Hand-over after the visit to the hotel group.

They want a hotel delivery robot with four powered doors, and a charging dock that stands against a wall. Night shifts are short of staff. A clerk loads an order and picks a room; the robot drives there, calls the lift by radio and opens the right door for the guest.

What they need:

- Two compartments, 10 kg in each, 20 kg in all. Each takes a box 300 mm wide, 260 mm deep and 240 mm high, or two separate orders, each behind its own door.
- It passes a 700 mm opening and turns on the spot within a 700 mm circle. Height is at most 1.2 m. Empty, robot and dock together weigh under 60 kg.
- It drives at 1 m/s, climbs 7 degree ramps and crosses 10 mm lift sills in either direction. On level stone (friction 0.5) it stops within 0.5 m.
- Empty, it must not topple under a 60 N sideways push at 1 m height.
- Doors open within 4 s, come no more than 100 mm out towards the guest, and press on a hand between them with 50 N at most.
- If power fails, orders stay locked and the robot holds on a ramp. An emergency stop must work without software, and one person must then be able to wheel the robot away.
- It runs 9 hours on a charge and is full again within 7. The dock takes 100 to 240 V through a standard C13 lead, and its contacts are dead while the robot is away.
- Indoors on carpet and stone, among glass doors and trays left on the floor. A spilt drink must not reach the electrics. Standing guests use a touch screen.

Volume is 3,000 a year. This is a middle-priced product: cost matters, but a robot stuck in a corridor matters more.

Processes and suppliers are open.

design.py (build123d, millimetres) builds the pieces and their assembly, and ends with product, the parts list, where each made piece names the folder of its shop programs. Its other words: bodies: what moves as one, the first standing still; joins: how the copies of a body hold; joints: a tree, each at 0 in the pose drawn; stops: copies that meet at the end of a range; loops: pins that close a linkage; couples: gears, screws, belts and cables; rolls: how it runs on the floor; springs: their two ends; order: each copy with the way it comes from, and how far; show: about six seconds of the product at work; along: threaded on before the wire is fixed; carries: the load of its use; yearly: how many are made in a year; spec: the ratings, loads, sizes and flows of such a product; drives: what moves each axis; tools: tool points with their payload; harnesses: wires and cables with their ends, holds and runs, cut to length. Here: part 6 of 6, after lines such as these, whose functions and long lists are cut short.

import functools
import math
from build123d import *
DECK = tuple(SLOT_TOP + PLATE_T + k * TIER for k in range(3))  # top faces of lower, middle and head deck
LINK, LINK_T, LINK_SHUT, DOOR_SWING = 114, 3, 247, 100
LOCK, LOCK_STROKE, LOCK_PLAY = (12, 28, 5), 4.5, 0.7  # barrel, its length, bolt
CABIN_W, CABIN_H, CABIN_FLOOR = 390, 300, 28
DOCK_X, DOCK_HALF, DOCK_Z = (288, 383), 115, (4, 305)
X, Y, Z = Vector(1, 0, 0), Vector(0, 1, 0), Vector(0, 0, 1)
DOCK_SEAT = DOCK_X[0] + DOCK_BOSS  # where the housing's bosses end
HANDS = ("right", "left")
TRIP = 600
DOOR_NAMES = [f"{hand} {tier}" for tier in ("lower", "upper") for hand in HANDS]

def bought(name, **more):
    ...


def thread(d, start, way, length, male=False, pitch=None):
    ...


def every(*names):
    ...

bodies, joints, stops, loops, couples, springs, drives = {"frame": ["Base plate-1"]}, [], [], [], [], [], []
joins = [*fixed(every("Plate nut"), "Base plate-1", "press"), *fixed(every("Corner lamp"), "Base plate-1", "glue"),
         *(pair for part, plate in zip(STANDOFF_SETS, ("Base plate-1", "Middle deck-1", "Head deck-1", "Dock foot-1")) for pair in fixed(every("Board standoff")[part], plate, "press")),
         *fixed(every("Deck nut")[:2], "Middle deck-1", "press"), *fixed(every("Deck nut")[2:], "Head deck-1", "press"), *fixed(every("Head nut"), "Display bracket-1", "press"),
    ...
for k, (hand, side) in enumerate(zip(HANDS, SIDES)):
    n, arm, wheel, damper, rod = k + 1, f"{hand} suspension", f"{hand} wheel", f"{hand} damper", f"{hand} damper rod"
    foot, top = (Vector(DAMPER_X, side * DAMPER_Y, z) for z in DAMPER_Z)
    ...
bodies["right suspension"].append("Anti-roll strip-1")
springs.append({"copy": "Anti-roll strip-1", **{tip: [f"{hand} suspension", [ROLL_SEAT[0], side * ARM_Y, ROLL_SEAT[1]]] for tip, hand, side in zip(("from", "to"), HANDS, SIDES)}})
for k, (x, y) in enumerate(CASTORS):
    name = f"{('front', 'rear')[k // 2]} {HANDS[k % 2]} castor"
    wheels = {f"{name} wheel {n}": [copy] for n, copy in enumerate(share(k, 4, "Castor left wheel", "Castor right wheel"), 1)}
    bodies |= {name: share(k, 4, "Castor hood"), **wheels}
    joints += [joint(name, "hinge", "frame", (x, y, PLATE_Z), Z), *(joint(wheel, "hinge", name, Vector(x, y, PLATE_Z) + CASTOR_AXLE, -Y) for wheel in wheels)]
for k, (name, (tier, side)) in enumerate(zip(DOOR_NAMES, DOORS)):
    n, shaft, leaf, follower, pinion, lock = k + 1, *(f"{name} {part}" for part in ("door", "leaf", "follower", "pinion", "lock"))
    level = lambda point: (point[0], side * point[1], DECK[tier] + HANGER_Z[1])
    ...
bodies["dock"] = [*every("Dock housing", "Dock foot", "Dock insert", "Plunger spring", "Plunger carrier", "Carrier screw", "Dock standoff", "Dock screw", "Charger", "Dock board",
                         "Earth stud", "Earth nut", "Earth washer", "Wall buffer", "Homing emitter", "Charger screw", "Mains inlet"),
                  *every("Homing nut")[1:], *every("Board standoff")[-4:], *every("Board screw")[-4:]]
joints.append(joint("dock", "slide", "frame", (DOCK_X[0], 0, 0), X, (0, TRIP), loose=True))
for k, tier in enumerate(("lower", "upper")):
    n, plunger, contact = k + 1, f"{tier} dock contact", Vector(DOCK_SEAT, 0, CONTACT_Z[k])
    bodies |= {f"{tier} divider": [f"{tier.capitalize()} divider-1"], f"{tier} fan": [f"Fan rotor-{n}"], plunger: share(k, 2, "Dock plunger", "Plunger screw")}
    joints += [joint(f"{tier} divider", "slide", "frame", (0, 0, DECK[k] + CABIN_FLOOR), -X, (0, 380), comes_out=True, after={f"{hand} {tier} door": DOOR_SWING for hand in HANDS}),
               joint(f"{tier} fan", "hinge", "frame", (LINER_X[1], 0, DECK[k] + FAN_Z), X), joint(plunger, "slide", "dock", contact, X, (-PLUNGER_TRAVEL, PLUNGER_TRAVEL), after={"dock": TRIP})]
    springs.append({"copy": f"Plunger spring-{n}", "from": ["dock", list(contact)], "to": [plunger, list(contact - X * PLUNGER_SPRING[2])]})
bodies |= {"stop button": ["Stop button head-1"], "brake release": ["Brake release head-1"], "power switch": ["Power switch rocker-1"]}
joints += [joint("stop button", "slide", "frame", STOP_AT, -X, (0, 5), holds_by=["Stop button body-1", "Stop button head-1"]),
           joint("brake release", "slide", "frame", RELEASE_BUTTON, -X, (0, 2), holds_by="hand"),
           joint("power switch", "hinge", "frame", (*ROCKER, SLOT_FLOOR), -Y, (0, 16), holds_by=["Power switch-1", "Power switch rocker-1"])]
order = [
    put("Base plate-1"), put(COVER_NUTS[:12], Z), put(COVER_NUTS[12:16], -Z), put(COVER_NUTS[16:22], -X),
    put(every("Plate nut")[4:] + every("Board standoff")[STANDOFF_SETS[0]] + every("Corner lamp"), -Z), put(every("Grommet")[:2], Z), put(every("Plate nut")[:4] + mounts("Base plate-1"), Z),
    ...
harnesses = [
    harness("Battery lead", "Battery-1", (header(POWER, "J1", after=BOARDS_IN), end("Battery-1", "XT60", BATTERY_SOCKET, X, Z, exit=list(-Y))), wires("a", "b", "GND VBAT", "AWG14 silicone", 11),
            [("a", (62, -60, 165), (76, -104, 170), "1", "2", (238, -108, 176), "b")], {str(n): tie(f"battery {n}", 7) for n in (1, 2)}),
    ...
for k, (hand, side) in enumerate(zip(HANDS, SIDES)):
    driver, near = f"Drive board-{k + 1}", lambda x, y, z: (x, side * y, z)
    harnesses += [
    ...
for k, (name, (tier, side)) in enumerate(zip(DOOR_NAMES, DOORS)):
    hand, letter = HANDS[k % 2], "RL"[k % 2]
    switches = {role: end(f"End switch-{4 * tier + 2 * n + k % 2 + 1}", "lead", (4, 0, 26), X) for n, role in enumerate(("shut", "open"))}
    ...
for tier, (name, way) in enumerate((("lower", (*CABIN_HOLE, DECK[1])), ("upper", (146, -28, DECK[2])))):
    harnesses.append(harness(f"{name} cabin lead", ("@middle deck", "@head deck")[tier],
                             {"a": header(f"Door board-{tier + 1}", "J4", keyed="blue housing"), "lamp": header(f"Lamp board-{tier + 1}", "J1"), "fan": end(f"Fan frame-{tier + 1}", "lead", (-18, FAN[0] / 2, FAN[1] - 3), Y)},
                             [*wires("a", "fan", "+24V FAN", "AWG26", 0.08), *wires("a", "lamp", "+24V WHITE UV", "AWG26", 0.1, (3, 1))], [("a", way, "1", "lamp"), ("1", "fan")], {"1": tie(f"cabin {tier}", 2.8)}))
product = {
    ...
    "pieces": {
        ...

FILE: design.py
        "Head nut": bought("CLINCH M4"),
        "Head screw": bought("ISO7045 M4x10"),
        "Strip screw": bought("ISO10642 M3x12"),
        "Strip nut": bought("ISO4032 M3"),
        "Dock insert": bought("INSERT M4x8"),
        "Dock standoff": bought("hexagon standoff M4 x 55, male-female", material="brass", finish="nickel", grams=18, threads=[thread(4, (0, 0, 0), -Z, 6, male=True), thread(4, (0, 0, DOCK_X[1] - DOCK_SEAT), -Z, 10)]),
        "Dock screw": bought("ISO7045 M4x10"),
        "Earth stud": bought("STUD M4x16"),
        "Earth nut": bought("ISO4032 M4"),
        "Earth washer": bought("DIN137 M4"),
        "Wall buffer": bought("FOOT 12x7"),
        "Charger screw": bought("ISO7045 M3x6"),
        "Carrier screw": bought("TAPPING 4.2x16"),
        "Plunger screw": bought("ISO7045 M3x6"),
        "Lid screw": bought("ISO7045 M4x10"),
    },
    "bodies": bodies, "joins": joins, "joints": joints, "stops": stops, "loops": loops, "couples": couples, "springs": springs, "drives": drives,
    "rolls": {"along": [-1, 0, 0], "wheels": [[f"{hand} wheel", f"Tyre-{k + 1}"] for k, hand in enumerate(HANDS)] + [[name, *copies] for name, copies in bodies.items() if "castor wheel" in name]},
    "order": order,
    "harnesses": harnesses,
    "tools": [{"on": copy, "at": [0, 0, z + CABIN_FLOOR], "payload_kg": 10} for copy, z in zip(every("Lower liner", "Upper liner"), DECK)],
    "carries": [{"on": [copy], "newtons": 100} for copy in every("Lower liner", "Upper liner")],
    "spec": {"grams": 51000, "size": [None, 459, 1081], "volts": 48, "run_hours": 9},
    "show": [{"move": {"roll": TRIP, "dock": TRIP}, "seconds": 2},
             {"move": {f"{name} lock": LOCK_STROKE for name in DOOR_NAMES}, "seconds": 0.2},
             {"move": {f"{name} door": DOOR_SWING for name in DOOR_NAMES[2:]}, "seconds": 1.5},
             {"move": {f"{name} door": DOOR_SWING for name in DOOR_NAMES[:2]}, "seconds": 1.5},
             {"move": {f"{name} door": 0 for name in DOOR_NAMES}, "seconds": 1.5},
             {"move": {f"{name} lock": 0 for name in DOOR_NAMES}, "seconds": 0.2},
             {"move": {"roll": 0, "dock": 0}, "seconds": 1.5}],
}
